We run a 200 mm wafer line where diced and thinned wafers on film frames travel by hand between mounter, saw and die bonder.
We need a wafer frame cassette: an open rack that an operator carries and a machine elevator unloads.

1. Hold 13 frames flat, one above another. Frames are 1.2 mm thick, 296 mm outside, 276 mm over the flats, 250 mm bore, and weigh up to 210 g with wafer.
2. The elevator steps 12.7 mm, with the first frame's underside 13 mm above the stage. Hold each level within 0.25 mm and each frame within 1 mm of the cassette's centre line sideways.
3. The stage is flat under the whole footprint, with guides 4 mm high and 289 mm apart.
4. The gripper may present a frame 1.5 mm high or low.
5. When the cassette is lifted, tipped or turned over, frames must stay in without the operator having to remember anything. On the stage, this restraint must release without an actuator.
6. Frames must also be held while the cassette stands on a trolley. No held frame may slide more than 4 mm.
7. It is carried in one gloved hand. The carrying parts must bear three times the loaded weight.
8. Empty mass: 5 kg at most.
9. Standing size, with everything stowed: 330 mm wide, 320 mm deep, 235 mm high.
10. Two full cassettes must stack without sliding off.
11. Keep falling dirt and fingers off the top wafer.
12. Clean-room use. Washed in deionised water with neutral detergent, wiped with isopropanol, dried at up to 60 °C. No grease.
13. 1,000 a year, at €450 or less each, with no more than €15,000 of dedicated tooling.

## Design

**What the numbers ask for**

Thirteen frames at 210 g are 2.7 kg. With a body of about 4.3 kg, the operator lifts 7.0 kg, or 69 N. Three times that is 207 N, so I design the carrying parts for 210 N. In a stack, the lower walls carry a full cassette and their own frames, just under 100 N.

Two requirements pull apart. In the hand, frames must be locked automatically. On the stage they must be free, yet on a trolley, which looks the same to the cassette, they must be held. One device can't tell a stage from a trolley, so I need two.

**Two grooved walls**

Frames rest by their edges in facing grooves. Stainless walls would wash well, but a wall of 282 × 205 × 12 mm less its grooves is about 575 cm³: 4.5 kg in steel, 1.6 kg in aluminium. Two steel walls alone break the 5 kg limit. Moulded plastic walls would be light, but I expect two large moulds to cost more than the whole €15,000. The walls are therefore milled from 6063-T6 plate and black anodised.

The groove roots stand 277.6 mm apart, so a frame has 0.8 mm of play each way. Pushed fully to one side, it still has 5.2 mm on the other ledge. The stage guides limit the base; at 288 mm wide, 5.2 mm of metal remains behind each root, except where the lock needs a pocket and the gate a hole. Grooves are 4 mm high. At the loading end they flare by 2 mm up and down over 10 mm, which catches a frame 2 mm low. All grooves and the base edge are cut in one set-up, because the elevator measures from the base.

Two upright stops, 15 × 5 mm bar with R2 corners, meet each frame's round shoulders near the closed end. Touching it on both sides, they centre it as well as stop it.

**A lock worked by the table**

A rod that the operator swings across is simple, but it can be forgotten. A latch released by the machine needs an actuator. Instead, the last 47.4 mm of the right wall is a separate comb that slides vertically. Standing, the table holds it up and its grooves line up with the wall's. Lifted, it drops 6 mm and bars all 13 grooves.

The comb's body starts nearly 27 mm ahead of the frame rims, far beyond the 4 mm allowed. So a tongue reaches back along the wall's outer face and carries teeth through a window into the grooves, 0.8 mm ahead of the rims.

The comb weighs 3.2 N. Its spring, 0.5 mm wire with 18 coils, has a rate of about 0.33 N/mm. From 37 mm free it is 19 mm long standing and 25 mm locked, which gives 6 N and 4 N. The 4 N exceeds the comb's weight, so it stays locked upside down. The tongue runs on four acetal bushes, with no grease.

**A gate for the trolley**

A wire bail at the far left corner holds the frames while the cassette stands. It is 2.5 mm stainless spring wire. Its post stands 0.5 mm from the rims when shut, 9 degrees past centre, so a sliding frame presses it onto its stop. Open, it lies along the outer wall.

If the cassette tips onto its open end with only the gate shut, 27 N of frames load the post at a slant: 27 / 0.63 = 43 N over 152 mm of a 184 mm post. The moment is 43 × (184/4 − 152/8) = 1,160 N·mm, about 760 MPa. Hard 301 wire, which yields at about 1,000 MPa, takes this, though its middle bows by some millimetres; soft wire would stay bent. The wire turns in an acetal cup and an acetal block with notches for both positions. Its post is bent with a camber, so that it pinches between them.

**Handles that disappear**

Handles on the side walls or end faces need about 38 mm of finger room each, making the body over 360 mm wide or 355 mm deep. A fixed arch over the cover, at 184 mm, needs 38 mm of room, a 7 mm grip, walls level with it for stacking, and 7 mm of pin: 236 mm, over the limit, with 0.4 kg more wall.

So two handles fold flush into a bridge between the walls. They swing up until their grips meet over the middle at 117 degrees, and one hand takes both. The grips slant 4 degrees, so the carried cassette tips toward the frame stops.

The bridge is 114 × 10 mm aluminium bar. Its weakest section is at the grip pockets, where 105 N acts 67 mm from the pocket's inner edge to the wall: 105 × 67 = 7,040 N·mm, about 21 MPa. A raised handle leans 27 degrees, so the pull along its legs is 105 / cos 27° = 118 N. All of it at mid-span gives 118 × 91/4 = 2,680 N·mm on 7 × 8 mm, about 43 MPa. Both are far below the alloy's yield, about 170 MPa.

**Width, cover and stacking**

The bridge and two 20 × 6 mm bottom bars are all 264 mm long and set the distance between the walls. Dowels keep the walls level with each other; screws clamp them.

The cover is 2 mm 5052 sheet, laser cut and bent, with no dedicated tool. It lies in tall grooves under three set screws and one dowel.

A 5 mm stainless pin on each wall enters the cassette above. One socket is 5.2 mm, the other 6 mm, so small differences in width don't jam them. The upper comb rides up 3.5 mm on the lower one; it has 4 mm of rise.

**Making 1,000 a year**

Plates, comb, bridge and handles are milled, with inside corners to suit ordinary cutters. Bars, stops and the gate block are sawn from stock and finished. Cups, bushes and stacking pins are turned, the gate is CNC bent and the spring coiled. Screws, dowels and the slotted spring pins that carry the handles are bought.

**Order of assembly**

1. Lay the handles in the bridge and press in their pins.
2. Fit stops, stacking pins and dowels to the walls, then the gate cup and block to the left one.
3. Put bars and bridge on the left wall, add the right wall and tighten.
4. Slide in the cover and clamp it. Try a frame in every slot.
5. Slide the bushes into the comb, place the spring, and screw the comb on.
6. Spring in the gate.

**Check against the brief**

1. Thirteen frames: met, 13 grooves a side, 4 mm high for 1.2 mm frames.
2. Levels: drawn at 12.7 mm from 13 mm; the 0.25 mm is to be tested with a gauge frame. Sideways: met, 0.8 mm nominal, with 0.2 mm left for tolerances; the roots' 0.1 mm zone and the bars' 0.05 mm fit in it.
3. Stage: met, 288 mm base between guides 289 mm apart; the open gate's lowest point is 5.2 mm up, above the guides.
4. Entry: met, 2 mm low and more than that high, against 1.5 mm.
5. Automatic lock: not met while one frame left short can keep every slot open. With all frames home, the geometry is met for all 13 slots; free movement after washing is to be tested.
6. Trolley: met at rest with the gate shut, but not in a jolt of 1 g. A hard jolt is to be tested, as the slim post gives way at its middle; once the cassette tips, it is the comb that keeps the 4 mm. Standing, the gate is alone, and its post may bow only (4 − 1.8) × 0.63 = 1.4 mm, not some millimetres. It needs a stiffer post, to be worked out with its pinch, its gap to the rims and tips that still fit the wall. Sliding, including side play: 1.8 mm with the gate alone, 2.6 mm with the comb alone, about 3.0 mm with its guide play.
7. Carrying: stresses are low; the 210 N pull is to be tested. The handles' opening is 83 mm wide, to be tried with a gloved hand.
8. Mass: met, about 4.3 kg of 5 kg.
9. Size: met, 291.4 mm over the open gate, 282 mm deep, 212 mm over the pins, within 330 × 320 × 235 mm.
10. Stacking: met for two, with pins 7 mm deep in the upper one. A third won't seat, nor will a cassette turned round.
11. Cover: met for falling dirt and fingers from above, its nearest edge being 123 mm from the centre of a wafer of 100 mm radius; it doesn't seal.
12. Cleaning: materials suit it, acetal serving to about 90 °C against 60 °C, but alkaline detergent would strip the anodising. Particle shedding is to be tested.
13. Cost: not costed; quotes for 1,000 a year must show €450 each and €15,000 of tooling, or less, before release. Stock sections, milling and bent sheet serve it and avoid moulds.

Some weak spots stay open. A frame left more than about 3 mm short can hold the comb up; its top then stays level with the wall's instead of sinking below it. The operator must still shut the gate on a trolley. A catch must therefore keep the handles down until the gate is shut, and the gate shut until they are down again. The closing post pushes short frames to within 1.8 mm of home, but their rims can still lie under the teeth's bevels: whether the comb drops there is to be tested, and if it sticks, the stiffer post must hold them alone. How the gate works the catch is to be worked out; it adds a moving part to wash. A 40 N pull at mid-post gives 40 × 184/4 / 1.53 = 1,200 MPa and would probably bend it, so the stiffer post is to be worked out for this pull too. The right wall is only 1.2 mm thick between the groove roots and the tongue's pocket; whether milling leaves both within their 0.1 mm zones is to be measured on the first plates.

The model below still lacks the handle catch and the stiffer post. I won't release the cassette until both are in and tried.

design.py (build123d, millimetres) builds the pieces and their assembly, and ends with product, the parts list, where each made piece names the folder of its shop programs. Its other words: bodies: what moves as one, the first standing still; joins: how the copies of a body hold; joints: a tree, each at 0 in the pose drawn; after: joints that move first; holds_by: the pair that keeps a setting, or hand, or load; lifted: off the floor for this move; flexible: thin and springy; stops: copies that meet at the end of a range; springs: their two ends; order: each copy with the way it comes from, and how far; show: about six seconds of the product at work; comes_out: pulls right out; prop: only held or worked on; carries: the load of its use; yearly: how many are made in a year; spec: the ratings, loads, sizes and flows of such a product; tolerances: datums, sizes and fits that matter, by piece.

FILE: design.py
"""Wafer frame cassette, 13 slots. Frames go in at the far end (+y) and lie against two stops."""
from math import asin, atan, cos, degrees, hypot, radians, sin, sqrt, tan

from build123d import *


# Film frame 200: the standard's bore, outside, flats, thickness and places of the notches
FRAME_BORE, FRAME_D, FRAME_FLATS, FRAME_T = 250, 296, 276, 1.2
VEE_NOTCH_X, SQUARE_NOTCH_X, NOTCH_ROOT = -60.4, 63.5, 122  # the notches' depth and form are assumed
LOADED_SLOT = 11

# Walls
WIDTH, DEPTH, HEIGHT, WALL = 288, 282, 205, 12
INSIDE, MIDDLE = WIDTH / 2 - WALL, DEPTH / 2
LEFT, RIGHT = -1, 1
SEAM = 234  # where the right plate ends and the left one steps down
INSIDE_R, OUTSIDE_R, EDGE = 4.5, 1, 0.5
SLOTS, PITCH, FIRST_FLOOR = 13, 12.7, 13
GROOVE_H, GROOVE_DEPTH = 4, 6.8  # frame slots 200: roots 277.6 apart, 1.6 over the flats
MOUTH, SEAM_MOUTH = (10, 2), (5, 0.8)  # length and rise of a groove's flare
ROOT_LEAD = 0.4  # the root falls away along each flare, so that a frame's corner can't catch
GROOVE_Z = [FIRST_FLOOR + GROOVE_H / 2 + i * PITCH for i in range(SLOTS)]
RIB_Z = [z + PITCH / 2 for z in GROOVE_Z]

# Screws, by thread size
CLEARANCE, COUNTERBORE, TAP_DRILL = {3: 3.4, 4: 4.5}, {3: 6.5, 4: 8}, {3: 2.5, 4: 3.3}
END_THREAD, END_DRILLED = {3: 7, 4: 10}, {3: 9, 4: 12.5}  # depths in the bars and the bridge
CAP_HEAD, SUNK_HEAD = 5.5, 6.72  # M3 heads, ISO 4762 and ISO 10642

# Dowels, tight in the plates and a slip fit in the bars and the bridge
DOWEL_D, DOWEL_L, DOWEL_TIGHT, DOWEL_SLIP, DOWEL_DEPTH = 3, 10, 2.98, 3.05, 6

# Stacking
PIN_D, PIN_L, PIN_SEAT, PIN_NOSE_R = 5, 16, 9, 2
PIN_PRESS, PIN_HOLE_DEPTH = 0.03, PIN_SEAT + 1
SOCKET_D, SOCKET_DEPTH, SOCKET_MOUTH = {LEFT: 5.2, RIGHT: 6}, 8, 9

# Cover
COVER_Z, COVER_GROOVE_H, COVER_T, COVER_PLAY = 182, 10, 2, 0.4
COVER_DEPTH, COVER_R, COVER_GAP = 266, 2, 2
LIP_X, LIP_H, LIP_R, LIP_CORNER_R = (-82, INSIDE - COVER_GAP), 9, 2, (4, 1)
TOP_RAIL = HEIGHT - COVER_Z - COVER_GROOVE_H
SET_SCREW_Y, SET_SCREW_INSET, SET_SCREW_L = {LEFT: (21, 227), RIGHT: (21,)}, 4.5, 20
KEEPER = (170, COVER_Z + COVER_T + 0.1 + DOWEL_D / 2)  # a dowel over the cover's far right corner

# Bottom bars and frame stops
BAR_W, BAR_H, BAR_R, BAR_Y, BAR_Z = 20, 6, 1, (13, 154), 7.5
BAR_SCREWS = (-6, 6)  # either side of its dowel
STOP_W, STOP_T, STOP_R, STOP_L = 15, 5, 2, 168
STOP_Y = MIDDLE - sqrt((FRAME_D / 2 + STOP_R) ** 2 - (INSIDE - STOP_T + STOP_R) ** 2) + STOP_R - STOP_W / 2
STOP_SCREW_Z = (RIB_Z[1], RIB_Z[11])

# Bridge; y counts from its middle
BRIDGE_W, BRIDGE_T, BRIDGE_FLOOR, BRIDGE_EDGE = 114, 10, 1.5, 1
CHANNEL_W, LEG_SLOT_W, LEG_Y = 40, 9, 45.5
LAND_Z, LAND_R = 7, 1.6  # a land in each leg slot, between the heels, stops the raised handles
BRIDGE_SLOTS = ((-LEG_Y, LEG_SLOT_W, LAND_Z), (0, CHANNEL_W, BRIDGE_FLOOR), (LEG_Y, LEG_SLOT_W, LAND_Z))
GRIP_POCKET_X, GRIP_POCKET_W = 80, 30
BRIDGE_Z = HEIGHT - BRIDGE_T
BRIDGE_SCREWS, BRIDGE_DOWELS, BRIDGE_SCREW_Z = (-28, 28), (-36, 36), 4.5
PIVOT_X, PIVOT_D, PIVOT_L, PIVOT_DEPTH, PIVOT_BORE = 30, 3, 24, 25, 3.2
PIVOT_WALL, PIVOT_SLIT = 0.6, 0.36  # slotted spring pin ISO 8752, as fitted
PRY_D, PRY_DEPTH = 8, 8  # holes from below at the pins' tips, to lever them out and to drain them
PRY_HOLES = [(x, end * (BRIDGE_W / 2 - PIVOT_DEPTH)) for x in (-PIVOT_X, PIVOT_X) for end in (-1, 1)]

# Handles; the slanted grips tip the carried cassette toward its stops
HANDLE_T, HANDLE_REACH, HANDLE_R, HANDLE_EDGE, LEG_W, GRIP_SLANT = 8, 56, 8, 1, 8, 4
GRIP_W, FINGERS, FINGER_PITCH, FINGER_R, CUSP_R = 7, 4, 20, 13, 2
HEEL_R, PIVOT_Z = 3, BRIDGE_T - HANDLE_T / 2
HANDLES_MEET, HANDLE_OVER = 117, 120
LAND_X = PIVOT_X - (HANDLE_T / 2 - (LAND_Z - PIVOT_Z) * cos(radians(HANDLE_OVER))) / sin(radians(HANDLE_OVER))

# Lock comb: the last length of the right wall. The table holds it up, with its grooves in line;
# when the cassette is lifted, its spring and weight drop it and its teeth bar the grooves
COMB_Y, COMB_PROUD, COMB_GROOVE_H = SEAM + 0.6, 3.5, 5
DROP, RISE = 6, COMB_PROUD + 0.5  # in a stack it rides up on the comb below
RACK_HOLE_D, RACK_HOLE_Y = 4, 270  # a plain hole, used to hang it for anodising

# Its tongue lies in a pocket in the plate's outer face; the teeth reach into the grooves through a window
POCKET_Y, POCKET_DEPTH, TONGUE_Z = 179, 4, (17, 193)
TEETH_W, TEETH_FACE, TEETH_Z, TEETH_LEAD = 5, 2.5, (GROOVE_Z[0] + COMB_GROOVE_H / 2, 176), (3, 1.5)
FRAME_PLAY = 0.8  # between the teeth and a frame at its stops
TEETH_Y = MIDDLE + sqrt((FRAME_D / 2) ** 2 - (INSIDE + TEETH_FACE) ** 2) + FRAME_PLAY + TEETH_W / 2
WINDOW_W, WINDOW_FLOOR, WINDOW_Z, WINDOW_RELIEF = 6, 2, (8, 195), 5
SPRING_D, SPRING_WIRE, SPRING_COILS, SPRING_FREE = 5, 0.5, 18, 37  # 4 N locked, 6 N open; the comb weighs 3.2 N
SPRING_X, SPRING_L = INSIDE + TEETH_FACE + SPRING_D / 2 + 0.4, WINDOW_Z[1] - TEETH_Z[1]

# The tongue's slots run in four grooved acetal bushes, flush with the wall
GUIDE_Y, GUIDE_Z = (190, 222), (RIB_Z[1], RIB_Z[12])
GUIDES = [(y, z) for z in GUIDE_Z for y in GUIDE_Y]
GUIDE_SLOT_W, REBATE_W, REBATE_DEPTH, WEB_T = 8, 14, 1.5, 1.6
BUSH_D, BUSH_FLANGE_D, WEB_PLAY = 7.7, 13, 0.2
TONGUE_FACE = WALL - REBATE_DEPTH - WEB_T
BUSH_FLANGE_T, BUSH_GROOVE_W = REBATE_DEPTH - WEB_PLAY / 2, WEB_T + WEB_PLAY

# Gate; its angles count from +x. Shut, it is 9 degrees past centre, with its post 0.5 from the frames' rims
WIRE_D, WIRE_R, GATE_ARM, GATE_ANGLE = 2.5, 5, 38, -30
GATE_Y, GATE_INSET, GATE_RECESS = 264, (GROOVE_DEPTH + WALL) / 2, 10
GATE_END, GATE_BORE = 10, 2.6
GATE_STANDOFF = 3.5
GATE_PINCH = 15  # degrees of camber in the free post: fitted, it is straight and pinches with 12 N
GATE_CORNER = (WALL - GATE_INSET, GATE_Y - SEAM + EDGE)  # from the pivot to the plate's step, which stops it open
GATE_SHUT, GATE_OPEN = -48, 270 - degrees(atan(GATE_CORNER[0] / GATE_CORNER[1]) + asin(WIRE_D / 2 / hypot(*GATE_CORNER)))

# Its lower tip turns in an acetal cup; its upper end in an acetal block, notched at shut and open
CUP_D, CUP_PRESS, CUP_L, CUP_FLOOR = 3.6, 0.1, 7, 2
CUP_SEAT = GATE_END - GATE_STANDOFF + CUP_FLOOR
BLOCK_Y, BLOCK_H, BLOCK_MOUTH, NOTCH_DEPTH, BLOCK_SCREW_X = (-25, 7), 7, 8.4, 1.2, 5
SHUT_SCREW_Y = (BLOCK_SCREW_X * sin(radians(GATE_SHUT)) - (CAP_HEAD + WIRE_D) / 2) / cos(radians(GATE_SHUT))
BLOCK_SCREWS = [(BLOCK_SCREW_X, y) for y in (SHUT_SCREW_Y, BLOCK_Y[0] + 5)]  # the first one's head stops the shut gate
GATE_X, GATE_Z = -INSIDE - GATE_INSET, (GATE_RECESS - GATE_STANDOFF, COVER_Z + BLOCK_H + WIRE_D / 2)

# Screws through each wall: thread, depth of the counterbore, places (y, z)
WALL_SCREWS = {
    "bar": (3, 6, [(y + dy, BAR_Z) for y in BAR_Y for dy in BAR_SCREWS]),
    "stop": (3, 4.5, [(STOP_Y, z) for z in STOP_SCREW_Z]),
    "bridge": (4, 4.5, [(MIDDLE + dy, BRIDGE_Z + BRIDGE_SCREW_Z) for dy in BRIDGE_SCREWS]),
}
DOWELS = [*[(y, BAR_Z) for y in BAR_Y], *[(MIDDLE + dy, BRIDGE_Z + BRIDGE_SCREW_Z) for dy in BRIDGE_DOWELS]]
STANDING = (Align.CENTER, Align.CENTER, Align.MIN)


def bore(at, along, d, depth):
    """Cuts a hole in the part that is being built."""
    add(Solid.make_cylinder(d / 2, depth, Plane(at, z_dir=along)), mode=Mode.SUBTRACT)


def countersink(at, along, d):
    add(Solid.make_cone(d / 2, 0, d / 2, Plane(at, z_dir=along)), mode=Mode.SUBTRACT)


def blind_thread(at, along, size):
    bore(at, along, size, END_THREAD[size])
    bore(at, along, TAP_DRILL[size], END_DRILLED[size])


def end_holes(size, screws, dowels, z):
    """Threads and dowel holes in both ends of a cross member."""
    for side in (LEFT, RIGHT):
        for y in screws:
            blind_thread((side * INSIDE, y, z), (-side, 0, 0), size)
        for y in dowels:
            bore((side * INSIDE, y, z), (-side, 0, 0), DOWEL_SLIP, DOWEL_DEPTH)


def rounded(corners, inside=()):
    """A polygon with round corners; those whose numbers are in `inside` take the cutter's radius."""
    with BuildSketch() as shape:
        Polygon(*corners, align=None)
        for i, corner in enumerate(corners):
            fillet(shape.vertices().sort_by_distance((*corner, 0))[0], INSIDE_R if i in inside else OUTSIDE_R)
    return shape.face()


def left_outline():
    return rounded([(0, 0), (SEAM, 0), (SEAM, GATE_RECESS), (DEPTH, GATE_RECESS), (DEPTH, COVER_Z),
                    (SEAM, COVER_Z), (SEAM, HEIGHT), (0, HEIGHT)], inside=(2, 5))


def right_outline():
    return rounded([(0, 0), (SEAM, 0), (SEAM, HEIGHT), (0, HEIGHT)])


def comb_outline():
    top, tip, (low, high) = HEIGHT + COMB_PROUD, POCKET_Y + 1, TONGUE_Z
    return rounded([(COMB_Y, 0), (DEPTH, 0), (DEPTH, top), (COMB_Y, top),
                    (COMB_Y, high), (tip, high), (tip, low), (COMB_Y, low)], inside=(4, 7))


def pocket_outline():
    low, high, beyond = TONGUE_Z[0] - DROP - INSIDE_R, TONGUE_Z[1] + RISE + INSIDE_R, COMB_Y + INSIDE_R
    return rounded([(POCKET_Y, low), (beyond, low), (beyond, high), (POCKET_Y, high)], inside=range(4))


def window_outline():
    """Room for the teeth and the spring; a cross slot leaves the spring a flat seat."""
    low, high = WINDOW_Z[0] + WINDOW_W / 2, WINDOW_Z[1] - WINDOW_RELIEF / 2
    with BuildSketch() as window:
        with Locations((TEETH_Y, low)):
            Circle(WINDOW_W / 2)
            Rectangle(WINDOW_W, high - low, align=STANDING[1:])
        with Locations((TEETH_Y, high)):
            SlotCenterToCenter(WINDOW_W, WINDOW_RELIEF)
    return window.face()


def guide_slots():
    """Closed and open end of each slot; the lower ones stop the comb's drop, the upper ones its rise."""
    slack = (GUIDE_SLOT_W - BUSH_D) / 2
    ends = (GUIDE_Z[0] + DROP - slack, TONGUE_Z[0] - REBATE_W), (GUIDE_Z[1] - RISE + slack, TONGUE_Z[1] + REBATE_W)
    return [((y, closed), (y, beyond)) for closed, beyond in ends for y in GUIDE_Y]


def slot_outline(ends, width):
    with BuildSketch() as slot:
        SlotCenterPoint((Vector(ends[0]) + Vector(ends[1])) / 2, ends[0], width)
    return slot.face()


def groove_flank(start, end, height, mouth):
    """Places along a frame groove, and half its height at each."""
    return [(start, height / 2), (end - mouth[0], height / 2), (end, height / 2 + mouth[1])]


def plate_flank(side):
    return groove_flank(0, DEPTH, GROOVE_H, MOUTH) if side == LEFT else groove_flank(0, SEAM, GROOVE_H, SEAM_MOUTH)


def comb_flank():
    """The teeth are bevelled, to nudge a frame home as they drop and to lead it out when they are up."""
    start, (length, rise) = TEETH_Y - TEETH_W / 2, TEETH_LEAD
    return [(start, COMB_GROOVE_H / 2 + rise), *groove_flank(start + length, DEPTH, COMB_GROOVE_H, MOUTH)]


def grooved_wall(outline, side, flank, cover_z):
    """A wall lying flat: x along the grooves, y up the cassette, the inner face on z = 0."""
    start, flare, end, root = flank[0][0], flank[-2][0], flank[-1][0], side * GROOVE_DEPTH
    with BuildPart() as grooves:
        with BuildSketch():
            with Locations([(0, z) for z in GROOVE_Z]):
                Polygon(*[(x, -y) for x, y in flank], *flank[::-1], align=None)
        extrude(amount=side * WALL)
        with BuildSketch(Plane.XZ):
            Polygon((start, -root), (end, -root), (end, root + side * ROOT_LEAD), (flare, root), (start, root), align=None)
        extrude(amount=HEIGHT, both=True, mode=Mode.INTERSECT)
    with BuildPart() as wall:
        extrude(outline, WALL, dir=(0, 0, side))
        chamfer(wall.faces().filter_by(Axis.Z).edges(), EDGE)
        add(grooves.part, mode=Mode.SUBTRACT)
        with BuildSketch():
            with Locations((0, cover_z)):
                Rectangle(end, COVER_GROOVE_H, align=Align.MIN)
        extrude(amount=root, mode=Mode.SUBTRACT)
    return wall.part


def side_plate(outline, side):
    with BuildPart() as plate:
        add(grooved_wall(outline, side, plate_flank(side), COVER_Z))
        for size, sunk, places in WALL_SCREWS.values():
            for place in places:
                bore((*place, side * WALL), (0, 0, -side), CLEARANCE[size], WALL)
                bore((*place, side * WALL), (0, 0, -side), COUNTERBORE[size], sunk)
        with Locations(DOWELS):
            Hole(DOWEL_TIGHT / 2)
        for y in SET_SCREW_Y[side]:
            bore((y, HEIGHT, side * SET_SCREW_INSET), (0, -1, 0), 4, TOP_RAIL)
        bore((MIDDLE, HEIGHT, side * WALL / 2), (0, -1, 0), PIN_D, PIN_HOLE_DEPTH)
        bore((MIDDLE, 0, side * WALL / 2), (0, 1, 0), SOCKET_D[side], SOCKET_DEPTH)
        countersink((MIDDLE, 0, side * WALL / 2), (0, 1, 0), SOCKET_MOUTH)
    return plate.part


def make_left_plate():
    with BuildPart() as plate:
        add(side_plate(left_outline(), LEFT))
        for z, way in ((GATE_RECESS, 1), (COVER_Z, -1)):  # the cup's seat, and room for the gate's upper tip
            bore((GATE_Y, z, -GATE_INSET), (0, way, 0), CUP_D, CUP_SEAT)
        for x, y in BLOCK_SCREWS:
            blind_thread((GATE_Y + y, COVER_Z, x - GATE_INSET), (0, -1, 0), 3)
    return plate.part


def make_right_plate():
    with BuildPart() as plate:
        add(side_plate(right_outline(), RIGHT))
        extrude(Pos(Z=WALL) * pocket_outline(), -POCKET_DEPTH, mode=Mode.SUBTRACT)
        extrude(Pos(Z=WALL) * window_outline(), WINDOW_FLOOR - WALL, mode=Mode.SUBTRACT)
        with Locations(GUIDES):
            Hole(3 / 2)
        with Locations(KEEPER):
            Hole(DOWEL_TIGHT / 2)
    return plate.part


def make_lock_comb():
    with BuildPart() as comb:
        add(grooved_wall(comb_outline(), RIGHT, comb_flank(), COVER_Z + COMB_PROUD))
        with BuildSketch():  # thinned to the tongue, all but the teeth
            Rectangle(COMB_Y, HEIGHT, align=Align.MIN)
            with Locations((TEETH_Y, TEETH_Z[0])):
                Rectangle(TEETH_W, TEETH_Z[1] - TEETH_Z[0], align=STANDING[1:], mode=Mode.SUBTRACT)
        extrude(amount=TONGUE_FACE, mode=Mode.SUBTRACT)
        Box(COMB_Y, HEIGHT, TEETH_FACE, align=Align.MIN, mode=Mode.SUBTRACT)
        for ends in guide_slots():
            extrude(slot_outline(ends, GUIDE_SLOT_W), WALL, mode=Mode.SUBTRACT)
            extrude(Pos(Z=WALL) * slot_outline(ends, REBATE_W), -REBATE_DEPTH, mode=Mode.SUBTRACT)
        bore((RACK_HOLE_Y, HEIGHT + COMB_PROUD, SET_SCREW_INSET), (0, -1, 0), RACK_HOLE_D, TOP_RAIL)
    return comb.part


def leg_pockets(length=INSIDE):
    with BuildSketch() as pockets:
        with GridLocations(2 * LAND_X + length, 2 * LEG_Y, 2, 2):
            RectangleRounded(length, LEG_SLOT_W, LAND_R)
    return pockets.faces()


def make_bridge():
    with BuildPart() as bridge:
        with BuildSketch(Plane.YZ) as section:
            Rectangle(BRIDGE_W, BRIDGE_T, align=STANDING[1:])
            for y, width, floor in BRIDGE_SLOTS:
                with Locations((y, floor)):
                    Rectangle(width, BRIDGE_T, align=STANDING[1:], mode=Mode.SUBTRACT)
            chamfer(section.vertices().group_by(Axis.Y)[-1], BRIDGE_EDGE)
        extrude(amount=INSIDE, both=True)
        extrude([Pos(Z=BRIDGE_FLOOR) * pocket for pocket in leg_pockets()], LAND_Z - BRIDGE_FLOOR, mode=Mode.SUBTRACT)
        with Locations([(x, 0, BRIDGE_T - HANDLE_T) for x in (-GRIP_POCKET_X, GRIP_POCKET_X)]):
            Box(GRIP_POCKET_W, 2 * LEG_Y, HANDLE_T, align=STANDING, mode=Mode.SUBTRACT)
        for x in (-PIVOT_X, PIVOT_X):
            for end in (-1, 1):
                bore((x, end * BRIDGE_W / 2, PIVOT_Z), (0, -end, 0), PIVOT_D, PIVOT_DEPTH)
        for place in PRY_HOLES:
            bore((*place, 0), (0, 0, 1), PRY_D, PRY_DEPTH)
        end_holes(4, BRIDGE_SCREWS, BRIDGE_DOWELS, BRIDGE_SCREW_Z)
    return bridge.part


def handle_outline():
    """The pivot lies on the y axis, the grip toward +x."""
    outer, inner, heel = LEG_Y + LEG_W / 2, LEG_Y - LEG_W / 2, -HEEL_R
    slant = outer * tan(radians(GRIP_SLANT))
    with BuildSketch() as opening:
        with Locations(Location((HANDLE_REACH - GRIP_W - FINGER_R, 0), 180 + GRIP_SLANT)):
            Rectangle(HANDLE_REACH, BRIDGE_W, align=(Align.MIN, Align.CENTER))
            with GridLocations(0, FINGER_PITCH, 1, FINGERS):
                Circle(FINGER_R)
        Rectangle(2 * HANDLE_REACH, 2 * inner, mode=Mode.INTERSECT)
        fillet([v for v in opening.vertices() if abs(v.Y) < inner - 1], CUSP_R)
        fillet([v for v in opening.vertices() if abs(v.Y) > inner - 1], INSIDE_R)
    with BuildSketch() as outline:
        Polygon((heel, -outer), (HANDLE_REACH + slant, -outer), (HANDLE_REACH - slant, outer), (heel, outer), align=None)
        fillet(outline.vertices().sort_by(Axis.X)[-2:], HANDLE_R)
        add(opening.sketch, mode=Mode.SUBTRACT)
    return outline.face()


def make_handle():
    with BuildPart() as handle:
        extrude(handle_outline(), HANDLE_T / 2, both=True)
        fillet(handle.faces().filter_by(Axis.Z).edges().filter_by(lambda edge: edge.center().X > 0), HANDLE_EDGE)
        with BuildSketch(Plane.XZ):  # round heels clear the floor as the legs swing
            with Locations((-HEEL_R, 0)):
                RectangleRounded(2 * HANDLE_REACH, HANDLE_T, HEEL_R, align=(Align.MIN, Align.CENTER))
        extrude(amount=BRIDGE_W / 2, both=True, mode=Mode.INTERSECT)
        bore((0, -BRIDGE_W / 2, 0), (0, 1, 0), PIVOT_BORE, BRIDGE_W)
    return handle.part


def make_bottom_bar():
    with BuildPart() as bar:
        with BuildSketch(Plane.YZ):
            RectangleRounded(BAR_W, BAR_H, BAR_R)
        extrude(amount=INSIDE, both=True)
        end_holes(3, BAR_SCREWS, [0], 0)
    return bar.part


def make_frame_stop():
    with BuildPart() as stop:
        with BuildSketch():
            RectangleRounded(STOP_T, STOP_W, STOP_R)
        extrude(amount=STOP_L)
        for z in STOP_SCREW_Z:
            bore((STOP_T / 2, 0, z - FIRST_FLOOR), (-1, 0, 0), 3, STOP_T)
    return stop.part


def cover_outline(end):
    """The cover as far as y = end, cut back for the gate and the lock comb."""
    half, left, right = INSIDE + GROOVE_DEPTH - COVER_PLAY, SEAM - COVER_GAP, TEETH_Y - WINDOW_W / 2 - COVER_GAP
    with BuildSketch() as outline:
        Polygon((-half, 0), (half, 0), (half, right), (LIP_X[1], right), (LIP_X[1], end),
                (LIP_X[0], end), (LIP_X[0], left), (-half, left), align=None)
        fillet(outline.vertices().filter_by_position(Axis.Y, 0, left), COVER_R)
    return outline.face()


def make_cover():
    outer = LIP_R + COVER_T
    with BuildPart() as cover:
        extrude(cover_outline(COVER_DEPTH - outer), COVER_T)
        with BuildSketch(Plane.YZ.offset(LIP_X[0])):
            with Locations((COVER_DEPTH - outer, outer)):
                Circle(outer)
                Circle(LIP_R, mode=Mode.SUBTRACT)
                Rectangle(outer, outer, align=(Align.MIN, Align.MAX), mode=Mode.INTERSECT)
            with Locations((COVER_DEPTH, outer)):
                Rectangle(COVER_T, LIP_H - outer, align=(Align.MAX, Align.MIN))
        extrude(amount=LIP_X[1] - LIP_X[0])
        for x, radius in zip(LIP_X, LIP_CORNER_R):
            fillet(cover.edges().sort_by_distance((x, COVER_DEPTH - COVER_T / 2, LIP_H))[0], radius)
    return cover.part


def make_gate():
    low, high = GATE_Z
    with BuildPart() as gate:
        with BuildLine(Plane.XZ):
            FilletPolyline((0, low + GATE_END), (0, low), (GATE_ARM, low), (GATE_ARM, high), (0, high),
                           (0, high - GATE_END), radius=WIRE_R)
        with BuildSketch(Plane.XY.offset(low + GATE_END)):
            Circle(WIRE_D / 2)
        sweep()
    return gate.part


def make_gate_block():
    with BuildPart() as block:
        with Locations((GATE_INSET - WALL, BLOCK_Y[0])):
            Box(WALL, BLOCK_Y[1] - BLOCK_Y[0], BLOCK_H, align=Align.MIN)
        Hole(GATE_BORE / 2)
        countersink((0, 0, BLOCK_H), (0, 0, -1), BLOCK_MOUTH)  # clears the wire's bend
        with Locations(BLOCK_SCREWS):
            Hole(CLEARANCE[3] / 2)
        for angle in (GATE_SHUT, GATE_OPEN):
            with BuildSketch(Plane.YZ.rotated((0, 0, angle))):
                with Locations((0, BLOCK_H)):
                    RegularPolygon(NOTCH_DEPTH, 4)
            extrude(amount=GATE_ARM, mode=Mode.SUBTRACT)
    return block.part


def make_gate_cup():
    with BuildPart() as cup:
        Cylinder((CUP_D + CUP_PRESS) / 2, CUP_L, align=STANDING)
        chamfer(cup.edges().sort_by(Axis.Z)[-1], EDGE)
        bore((0, 0, 0), (0, 0, 1), GATE_BORE + CUP_PRESS, CUP_L - CUP_FLOOR)  # closes as it is pressed in
    return cup.part


def make_guide_bush():
    with BuildPart() as bush:
        with Locations((0, 0, -POCKET_DEPTH)):
            Cylinder(BUSH_FLANGE_D / 2, POCKET_DEPTH, align=STANDING)
        with BuildSketch(Plane.XY.offset(-BUSH_FLANGE_T)):
            Circle(BUSH_FLANGE_D / 2)
            Circle(BUSH_D / 2, mode=Mode.SUBTRACT)
        extrude(amount=-BUSH_GROOVE_W, mode=Mode.SUBTRACT)
        CounterSinkHole(CLEARANCE[3] / 2, SUNK_HEAD / 2, counter_sink_angle=90)
    return bush.part


def make_lock_spring():
    with BuildPart() as spring:
        Cylinder(SPRING_D / 2, SPRING_L, align=STANDING)
        Hole(SPRING_D / 2 - SPRING_WIRE)
    return spring.part


def make_film_frame():
    deep = FRAME_D / 2 - NOTCH_ROOT
    spread = deep * tan(radians(30))
    with BuildPart() as frame:
        with BuildSketch() as outline:
            Circle(FRAME_D / 2)
            Rectangle(FRAME_FLATS, FRAME_FLATS, mode=Mode.INTERSECT)
            with Locations((VEE_NOTCH_X, NOTCH_ROOT)):
                Polygon((0, 0), (spread, deep), (-spread, deep), align=None, mode=Mode.SUBTRACT)
            with Locations((SQUARE_NOTCH_X, NOTCH_ROOT)):
                Rectangle(deep, deep, align=Align.MIN, mode=Mode.SUBTRACT)
            fillet(outline.vertices(), OUTSIDE_R)
            Circle(FRAME_BORE / 2, mode=Mode.SUBTRACT)
        extrude(amount=FRAME_T)
    return frame.part


def hexagon_socket(top, across_flats, depth):
    with BuildPart() as socket:
        with BuildSketch(Plane.XY.offset(top)):
            RegularPolygon(across_flats / 2, 6, major_radius=False)
        extrude(amount=-depth)
    return socket.part


def make_screw(d, length, head_d, head_h, head_r, key):
    with BuildPart() as screw:
        Cylinder(head_d / 2, head_h, align=STANDING)
        fillet(screw.edges().sort_by(Axis.Z)[-1], head_r)
        with Locations((0, 0, -length)):
            Cylinder(d / 2, length, align=STANDING)
        add(hexagon_socket(head_h, key, head_h / 2), mode=Mode.SUBTRACT)
    return screw.part


def make_guide_screw():
    with BuildPart() as screw:
        with BuildSketch(Plane.XZ):
            Polygon((0, 0), (0, -10), (3 / 2, -10), (3 / 2, (3 - SUNK_HEAD) / 2), (SUNK_HEAD / 2, 0), align=None)
        revolve()
        add(hexagon_socket(0, 2, 1.1), mode=Mode.SUBTRACT)
    return screw.part


def make_set_screw():
    with BuildPart() as screw:
        with Locations((0, 0, -SET_SCREW_L)):
            Cylinder(4 / 2, SET_SCREW_L, align=STANDING)
        add(hexagon_socket(0, 2, 2.5), mode=Mode.SUBTRACT)
    return screw.part


def make_stacking_pin():
    with BuildPart() as pin:
        Cylinder((PIN_D + PIN_PRESS) / 2, PIN_L, align=STANDING)
        fillet(pin.edges().sort_by(Axis.Z)[-1], PIN_NOSE_R)
        chamfer(pin.edges().sort_by(Axis.Z)[0], EDGE)
    return pin.part


def make_dowel():
    with BuildPart() as dowel:
        Cylinder(DOWEL_D / 2, DOWEL_L, align=STANDING)
        chamfer(dowel.edges().filter_by(GeomType.CIRCLE), DOWEL_D / 10)
    return dowel.part


def make_pivot_pin():
    with BuildPart() as pin:
        Cylinder(PIVOT_D / 2, PIVOT_L, align=STANDING)
        chamfer(pin.edges().filter_by(GeomType.CIRCLE), PIVOT_WALL / 2)
        Hole(PIVOT_D / 2 - PIVOT_WALL)
        Box(PIVOT_SLIT, PIVOT_D, PIVOT_L, align=(Align.CENTER, Align.MAX, Align.MIN), mode=Mode.SUBTRACT)
    return pin.part


def screw_seats(member):
    _, sunk, places = WALL_SCREWS[member]
    return [Location((side * (WIDTH / 2 - sunk), y, z), (0, side * 90, 0)) for side in (LEFT, RIGHT) for y, z in places]


def along_x(x, places):
    return [Location((x, y, z), (0, 90, 0)) for y, z in places]


def copies(name, *numbers):
    return [f"{name}-{n}" for n in numbers]


if __name__ == "__main__":
    bar, stop, handle, bush = make_bottom_bar(), make_frame_stop(), make_handle(), make_guide_bush()
    m3, m4 = make_screw(3, 12, CAP_HEAD, 3, 0.3, 2.5), make_screw(4, 16, 7, 4, 0.4, 3)
    guide_screw, set_screw = make_guide_screw(), make_set_screw()
    stacking_pin, pivot_pin, dowel = make_stacking_pin(), make_pivot_pin(), make_dowel()
    sides, pivot_z = (LEFT, RIGHT), BRIDGE_Z + PIVOT_Z
    pivots = [Location((side * PIVOT_X, MIDDLE + end * (BRIDGE_W / 2 - PIVOT_DEPTH), pivot_z), (-90 * end, 0, -90 * side))
              for end in (-1, 1) for side in sides]  # slits toward the middle, clear of the handles' weight and pull
    clamps = [Location((side * (INSIDE + SET_SCREW_INSET), y, COVER_Z + COVER_T + SET_SCREW_L))
              for side in sides for y in SET_SCREW_Y[side]]
    assembly = Compound(children=[
        Location(Plane.YZ.offset(-INSIDE)) * make_left_plate(),  # Left plate-1
        Location(Plane.YZ.offset(INSIDE)) * make_right_plate(),  # Right plate-1
        Location(Plane.YZ.offset(INSIDE)) * make_lock_comb(),  # Lock comb-1
        Location((0, MIDDLE, BRIDGE_Z)) * make_bridge(),  # Bridge-1
        Location((-PIVOT_X, MIDDLE, pivot_z), (0, 180, 0)) * handle,  # Handle-1
        Location((PIVOT_X, MIDDLE, pivot_z)) * handle,  # Handle-2
        *[Location((0, y, BAR_Z)) * bar for y in BAR_Y],  # Bottom bar
        *[Location((side * (INSIDE - STOP_T / 2), STOP_Y, FIRST_FLOOR)) * stop for side in sides],  # Frame stop
        Location((0, 0, COVER_Z)) * make_cover(),  # Cover-1
        Location((GATE_X, GATE_Y, 0), (0, 0, GATE_ANGLE)) * make_gate(),  # Gate-1
        Location((GATE_X, GATE_Y, COVER_Z)) * make_gate_block(),  # Gate block-1
        Location((GATE_X, GATE_Y, GATE_RECESS + CUP_SEAT - CUP_L)) * make_gate_cup(),  # Gate cup-1
        *[Location((GATE_X + x, GATE_Y + y, COVER_Z + BLOCK_H)) * m3 for x, y in BLOCK_SCREWS],  # Block screw
        Location((0, MIDDLE, GROOVE_Z[LOADED_SLOT - 1] - GROOVE_H / 2)) * make_film_frame(),  # Film frame-1
        Location((SPRING_X, TEETH_Y, TEETH_Z[1])) * make_lock_spring(),  # Lock spring-1
        *[place * bush for place in along_x(WIDTH / 2, GUIDES)],  # Guide bush
        *[place * guide_screw for place in along_x(WIDTH / 2, GUIDES)],  # Guide screw
        *[place * dowel for side in sides for place in along_x(side * INSIDE - DOWEL_L / 2, DOWELS)],  # Dowel
        *[place * dowel for place in along_x(WIDTH / 2 - DOWEL_L, [KEEPER])],  # Dowel
        *[place * m3 for place in screw_seats("bar")],  # Bar screw
        *[place * m3 for place in screw_seats("stop")],  # Stop screw
        *[place * m4 for place in screw_seats("bridge")],  # Bridge screw
        *[place * set_screw for place in clamps],  # Cover screw
        *[place * pivot_pin for place in pivots],  # Pivot pin
        *[Location((side * (INSIDE + WALL / 2), MIDDLE, HEIGHT - PIN_SEAT)) * stacking_pin for side in sides],  # Stacking pin
    ])

ANODISED = {"material": "aluminium 6063-T6", "finish": "black anodised aluminium"}
STAINLESS = {"material": "stainless steel 304", "finish": "stainless steel"}
ACETAL = {"material": "acetal (POM)", "finish": "black plastic"}
FRAME_TRAVEL, SHUT, OPEN = 280, GATE_SHUT - GATE_ANGLE, GATE_OPEN - GATE_ANGLE


def flats(band, *points):
    return [{"at": at, "place": band} for at in points]


def rounds(fit, zone, *points):
    return [{"at": at, "size": fit, "position": zone} for at in points]


def toleranced(datums, *features):
    return {"general": "ISO 2768-mK", "datums": datums, "features": sum(features, [])}


def plate_tolerances(side, *more):
    return toleranced([[STOP_Y, 0, side * WALL / 2], [MIDDLE, RIB_Z[6], 0]],
                      flats(0.1, *[[MIDDLE, z - GROOVE_H / 2, side * GROOVE_DEPTH / 2] for z in GROOVE_Z[::6]]),
                      flats(0.1, *[[MIDDLE, z, side * GROOVE_DEPTH] for z in GROOVE_Z[::6]]),
                      rounds("H7", 0.04, *[[*place, side * WALL / 2] for place in DOWELS]), *more)


def member_tolerances(dowels, z):
    return toleranced([[-INSIDE, dowels[0] + DOWEL_D, z]], flats(0.05, [INSIDE, dowels[0] + DOWEL_D, z]),
                      rounds("H8", 0.04, *[[side * (INSIDE - DOWEL_DEPTH / 2), y, z] for side in (LEFT, RIGHT) for y in dowels]))


product = {
    "name": "Wafer frame cassette, 13 slots, for 200 mm film frames",
    "yearly": 1000,
    "pieces": {
        "Left plate": {"folder": "left_plate", **ANODISED},
        "Right plate": {"folder": "right_plate", **ANODISED},
        "Lock comb": {"folder": "lock_comb", **ANODISED},
        "Bridge": {"folder": "bridge", **ANODISED},
        "Handle": {"folder": "handle", **ANODISED},
        "Bottom bar": {"folder": "bottom_bar", **ANODISED},
        "Frame stop": {"folder": "frame_stop", **ANODISED},
        "Cover": {"folder": "cover", **ANODISED, "material": "aluminium 5052-H32"},
        "Gate": {"folder": "gate", **STAINLESS, "material": "stainless spring steel 301", "flexible": True},
        "Gate block": {"folder": "gate_block", **ACETAL},
        "Gate cup": {"folder": "gate_cup", **ACETAL},
        "Guide bush": {"folder": "guide_bush", **ACETAL},
        "Lock spring": {"folder": "lock_spring", **STAINLESS},
        "Stacking pin": {"folder": "stacking_pin", **STAINLESS, "material": "stainless steel 303"},
        "Film frame": {"bought": "film frame 200", **STAINLESS, "material": "stainless steel 420", "prop": True},
        "Guide screw": {"bought": "ISO10642 M3x10", **STAINLESS},  # 0.2 N m, with thread lock
        "Block screw": {"bought": "ISO4762 M3x12", **STAINLESS},  # 0.2 N m, with thread lock
        "Bar screw": {"bought": "ISO4762 M3x12", **STAINLESS},
        "Stop screw": {"bought": "ISO4762 M3x12", **STAINLESS},
        "Bridge screw": {"bought": "ISO4762 M4x16", **STAINLESS},
        "Cover screw": {"bought": f"ISO4026 M4x{SET_SCREW_L}", **STAINLESS},  # 0.5 N m, with thread lock
        "Pivot pin": {"bought": f"slotted spring pin ISO 8752 {PIVOT_D} x {PIVOT_L}, heavy duty, stainless", **STAINLESS,
                      "material": "stainless spring steel 301", "grams": 0.8, "flexible": True},
        "Dowel": {"bought": f"ISO2338 {DOWEL_D}x{DOWEL_L}", **STAINLESS},
    },
    "bodies": {"rack": ["Left plate-1"], "left handle": ["Handle-1"], "right handle": ["Handle-2"],
               "comb": ["Lock comb-1"], "gate": ["Gate-1"], "film frame": ["Film frame-1"]},
    "joins": [*[[pin, "Bridge-1", "press"] for pin in copies("Pivot pin", 1, 2, 3, 4)],
              *[[pin, "Left plate-1", "press"] for pin in ("Stacking pin-1", "Gate cup-1", *copies("Dowel", 1, 2, 3, 4))],
              *[[pin, "Right plate-1", "press"] for pin in ("Stacking pin-2", *copies("Dowel", 5, 6, 7, 8, 9))]],
    "joints": [
        *[{"name": name, "type": "hinge", "on": "rack", "moves": name, "at": [side * PIVOT_X, MIDDLE, BRIDGE_Z + PIVOT_Z],
           "axis": [0, -side, 0], "range": [0, HANDLE_OVER], "holds_by": "hand"}
          for name, side in (("left handle", LEFT), ("right handle", RIGHT))],
        {"name": "lock", "type": "slide", "on": "rack", "moves": "comb", "at": [INSIDE + TONGUE_FACE, TEETH_Y, RIB_Z[6]],
         "axis": [0, 0, 1], "range": [-DROP, RISE], "lifted": True, "holds_by": "load"},  # the table works it
        {"name": "gate", "type": "hinge", "on": "rack", "moves": "gate", "at": [GATE_X, GATE_Y, GATE_RECESS],
         "axis": [0, 0, 1], "range": [SHUT, OPEN], "holds_by": ["Gate-1", "Gate block-1"]},
        # A hand or gripper carries the frame once its middle is past the grooves' mouths
        {"name": "unload", "type": "slide", "on": "rack", "moves": "film frame", "at": [0, MIDDLE, GROOVE_Z[LOADED_SLOT - 1]],
         "axis": [0, 1, 0], "range": [0, FRAME_TRAVEL], "comes_out": True, "after": {"gate": OPEN}},
    ],
    "springs": [{"copy": "Lock spring-1", "from": ["comb", [SPRING_X, TEETH_Y, TEETH_Z[1]]], "to": ["rack", [SPRING_X, TEETH_Y, WINDOW_Z[1]]]}],
    "stops": [
        *[{"joint": name, "at": at, "between": [copy, "Bridge-1"]}
          for name, copy in (("left handle", "Handle-1"), ("right handle", "Handle-2")) for at in (0, HANDLE_OVER)],
        {"joint": "lock", "at": -DROP, "between": ["Lock comb-1", "Guide bush-1"]},
        {"joint": "lock", "at": RISE, "between": ["Lock comb-1", "Guide bush-3"]},
        {"joint": "gate", "at": SHUT, "between": ["Gate-1", "Block screw-1"]},
        {"joint": "gate", "at": OPEN, "between": ["Gate-1", "Left plate-1"]},
        {"joint": "unload", "at": 0, "between": ["Film frame-1", "Frame stop-1"]},
    ],
    "order": [
        {"group": "top", "steps": [
            {"put": ["Bridge-1"]},
            {"put": copies("Handle", 1, 2), "from": [0, 0, 1], "travel": 15},
            {"put": copies("Pivot pin", 1, 2), "from": [0, -1, 0], "travel": 30},
            {"put": copies("Pivot pin", 3, 4), "from": [0, 1, 0], "travel": 30}]},
        {"group": "right wall", "steps": [
            {"put": ["Right plate-1"]},
            {"put": ["Stacking pin-2"], "from": [0, 0, 1], "travel": 15},
            {"put": ["Frame stop-2", *copies("Dowel", 5, 6, 7, 8)], "from": [-1, 0, 0], "travel": 15},
            {"put": [*copies("Stop screw", 3, 4), "Dowel-9"], "from": [1, 0, 0], "travel": 25}]},
        {"group": "lock", "steps": [
            {"put": ["Lock comb-1"]},
            {"put": copies("Guide bush", 1, 2), "from": [0, 0, -1], "travel": 30},
            {"put": copies("Guide bush", 3, 4), "from": [0, 0, 1], "travel": 30}]},
        {"put": ["Left plate-1"]},
        {"put": ["Gate cup-1"], "from": [0, 0, -1], "travel": 15},
        {"put": ["Stacking pin-1", "Gate block-1"], "from": [0, 0, 1], "travel": 15},
        {"put": copies("Block screw", 1, 2), "from": [0, 0, 1], "travel": 25},
        {"put": ["Frame stop-1", *copies("Dowel", 1, 2, 3, 4)], "from": [1, 0, 0], "travel": 15},
        {"put": copies("Bottom bar", 1, 2), "from": [1, 0, 0], "travel": 20},
        {"put": ["@top"], "from": [1, 0, 0], "travel": 20},
        {"put": [*copies("Stop screw", 1, 2), *copies("Bar screw", 1, 2, 3, 4), *copies("Bridge screw", 1, 2)],
         "from": [-1, 0, 0], "travel": 25},
        {"put": ["@right wall"], "from": [1, 0, 0], "travel": 30},
        {"put": [*copies("Bridge screw", 3, 4), *copies("Bar screw", 5, 6, 7, 8)], "from": [1, 0, 0], "travel": 25},
        {"put": ["Cover-1"], "from": [0, -1, 0], "travel": DEPTH},
        {"put": copies("Cover screw", 1, 2, 3), "from": [0, 0, 1], "travel": 30},
        {"put": ["Lock spring-1"], "from": [1, 0, 0], "travel": 15},
        {"put": ["@lock"], "from": [1, 0, 0], "travel": 25},
        {"put": copies("Guide screw", 1, 2, 3, 4), "from": [1, 0, 0], "travel": 15},
        # The user loads the frame last, with the gate open
        {"put": ["Film frame-1"], "from": [0, 1, 0], "travel": DEPTH},
        {"put": ["Gate-1"], "from": [0, 1, 0], "travel": 50},  # set in its cup, spread by hand and sprung into the block
    ],
    "show": [
        {"move": {"gate": OPEN}, "seconds": 1},
        {"move": {"unload": 190}, "seconds": 1.2},
        {"move": {"unload": 0}, "seconds": 1.2},
        {"move": {"gate": SHUT, "left handle": HANDLES_MEET, "right handle": HANDLES_MEET}, "seconds": 1},
        {"move": {"lock": -DROP}, "seconds": 0.6},
        {"move": {"lock": 0}, "seconds": 0.6},
        {"move": {"left handle": 0, "right handle": 0, "gate": 0}, "seconds": 0.8},
    ],
    "carries": [{"on": ["Left plate-1", "Right plate-1"], "newtons": 100}],  # 13 frames and a full cassette on top
    "tolerances": {
        "Left plate": plate_tolerances(LEFT, rounds("H11", 0.2, [GATE_Y, GATE_RECESS + CUP_SEAT / 2, -GATE_INSET])),
        "Right plate": plate_tolerances(
            RIGHT, rounds("H11", 0.1, *[[*place, WALL / 2] for place in GUIDES]),
            flats(0.1, [GUIDE_Y[0], RIB_Z[6], WALL - POCKET_DEPTH], *[[y, RIB_Z[6], WALL / 2] for y in (TEETH_Y - WINDOW_W / 2, SEAM)])),
        "Bottom bar": member_tolerances([0], 0),
        "Bridge": member_tolerances(BRIDGE_DOWELS, BRIDGE_SCREW_Z),
        "Lock comb": toleranced(
            [[GUIDE_Y[0], RIB_Z[6], TONGUE_FACE], [RACK_HOLE_Y, 0, WALL / 2], [COMB_Y, RIB_Z[6], WALL / 2]],
            flats(0.1, [TEETH_Y - TEETH_W / 2, RIB_Z[6], WALL / 2], *[[RACK_HOLE_Y, z - COMB_GROOVE_H / 2, WALL / 2] for z in GROOVE_Z[::6]]),
            flats(0.07, *[[y + GUIDE_SLOT_W / 2 + 1, z, TONGUE_FACE + WEB_T] for y, z in GUIDES]),
            flats(0.07, *[[y + way * GUIDE_SLOT_W / 2, z, TONGUE_FACE + WEB_T / 2] for y, z in GUIDES for way in (-1, 1)])),
        "Guide bush": toleranced([[BUSH_D / 2 + 1, 0, -BUSH_FLANGE_T]], flats(0.05, [BUSH_D / 2 + 1, 0, -BUSH_FLANGE_T - BUSH_GROOVE_W]),
                                 rounds("h11", 0.05, [BUSH_D / 2, 0, -POCKET_DEPTH / 2])),
    },
    "spec": {
        "wafer": 200, "range_c": [15, 60], "celsius": [5, 60], "size": [WIDTH, DEPTH, HEIGHT + PIN_L - PIN_SEAT], "grams": 4300,
        "mates": [["Left plate-1", "frame slots 200"], ["Film frame-1", "film frame 200"]],
        "loads": [{"on": handle, "newtons": 105, "way": [0, 0, 1]} for handle in copies("Handle", 1, 2)],  # three times its full weight
    },
}
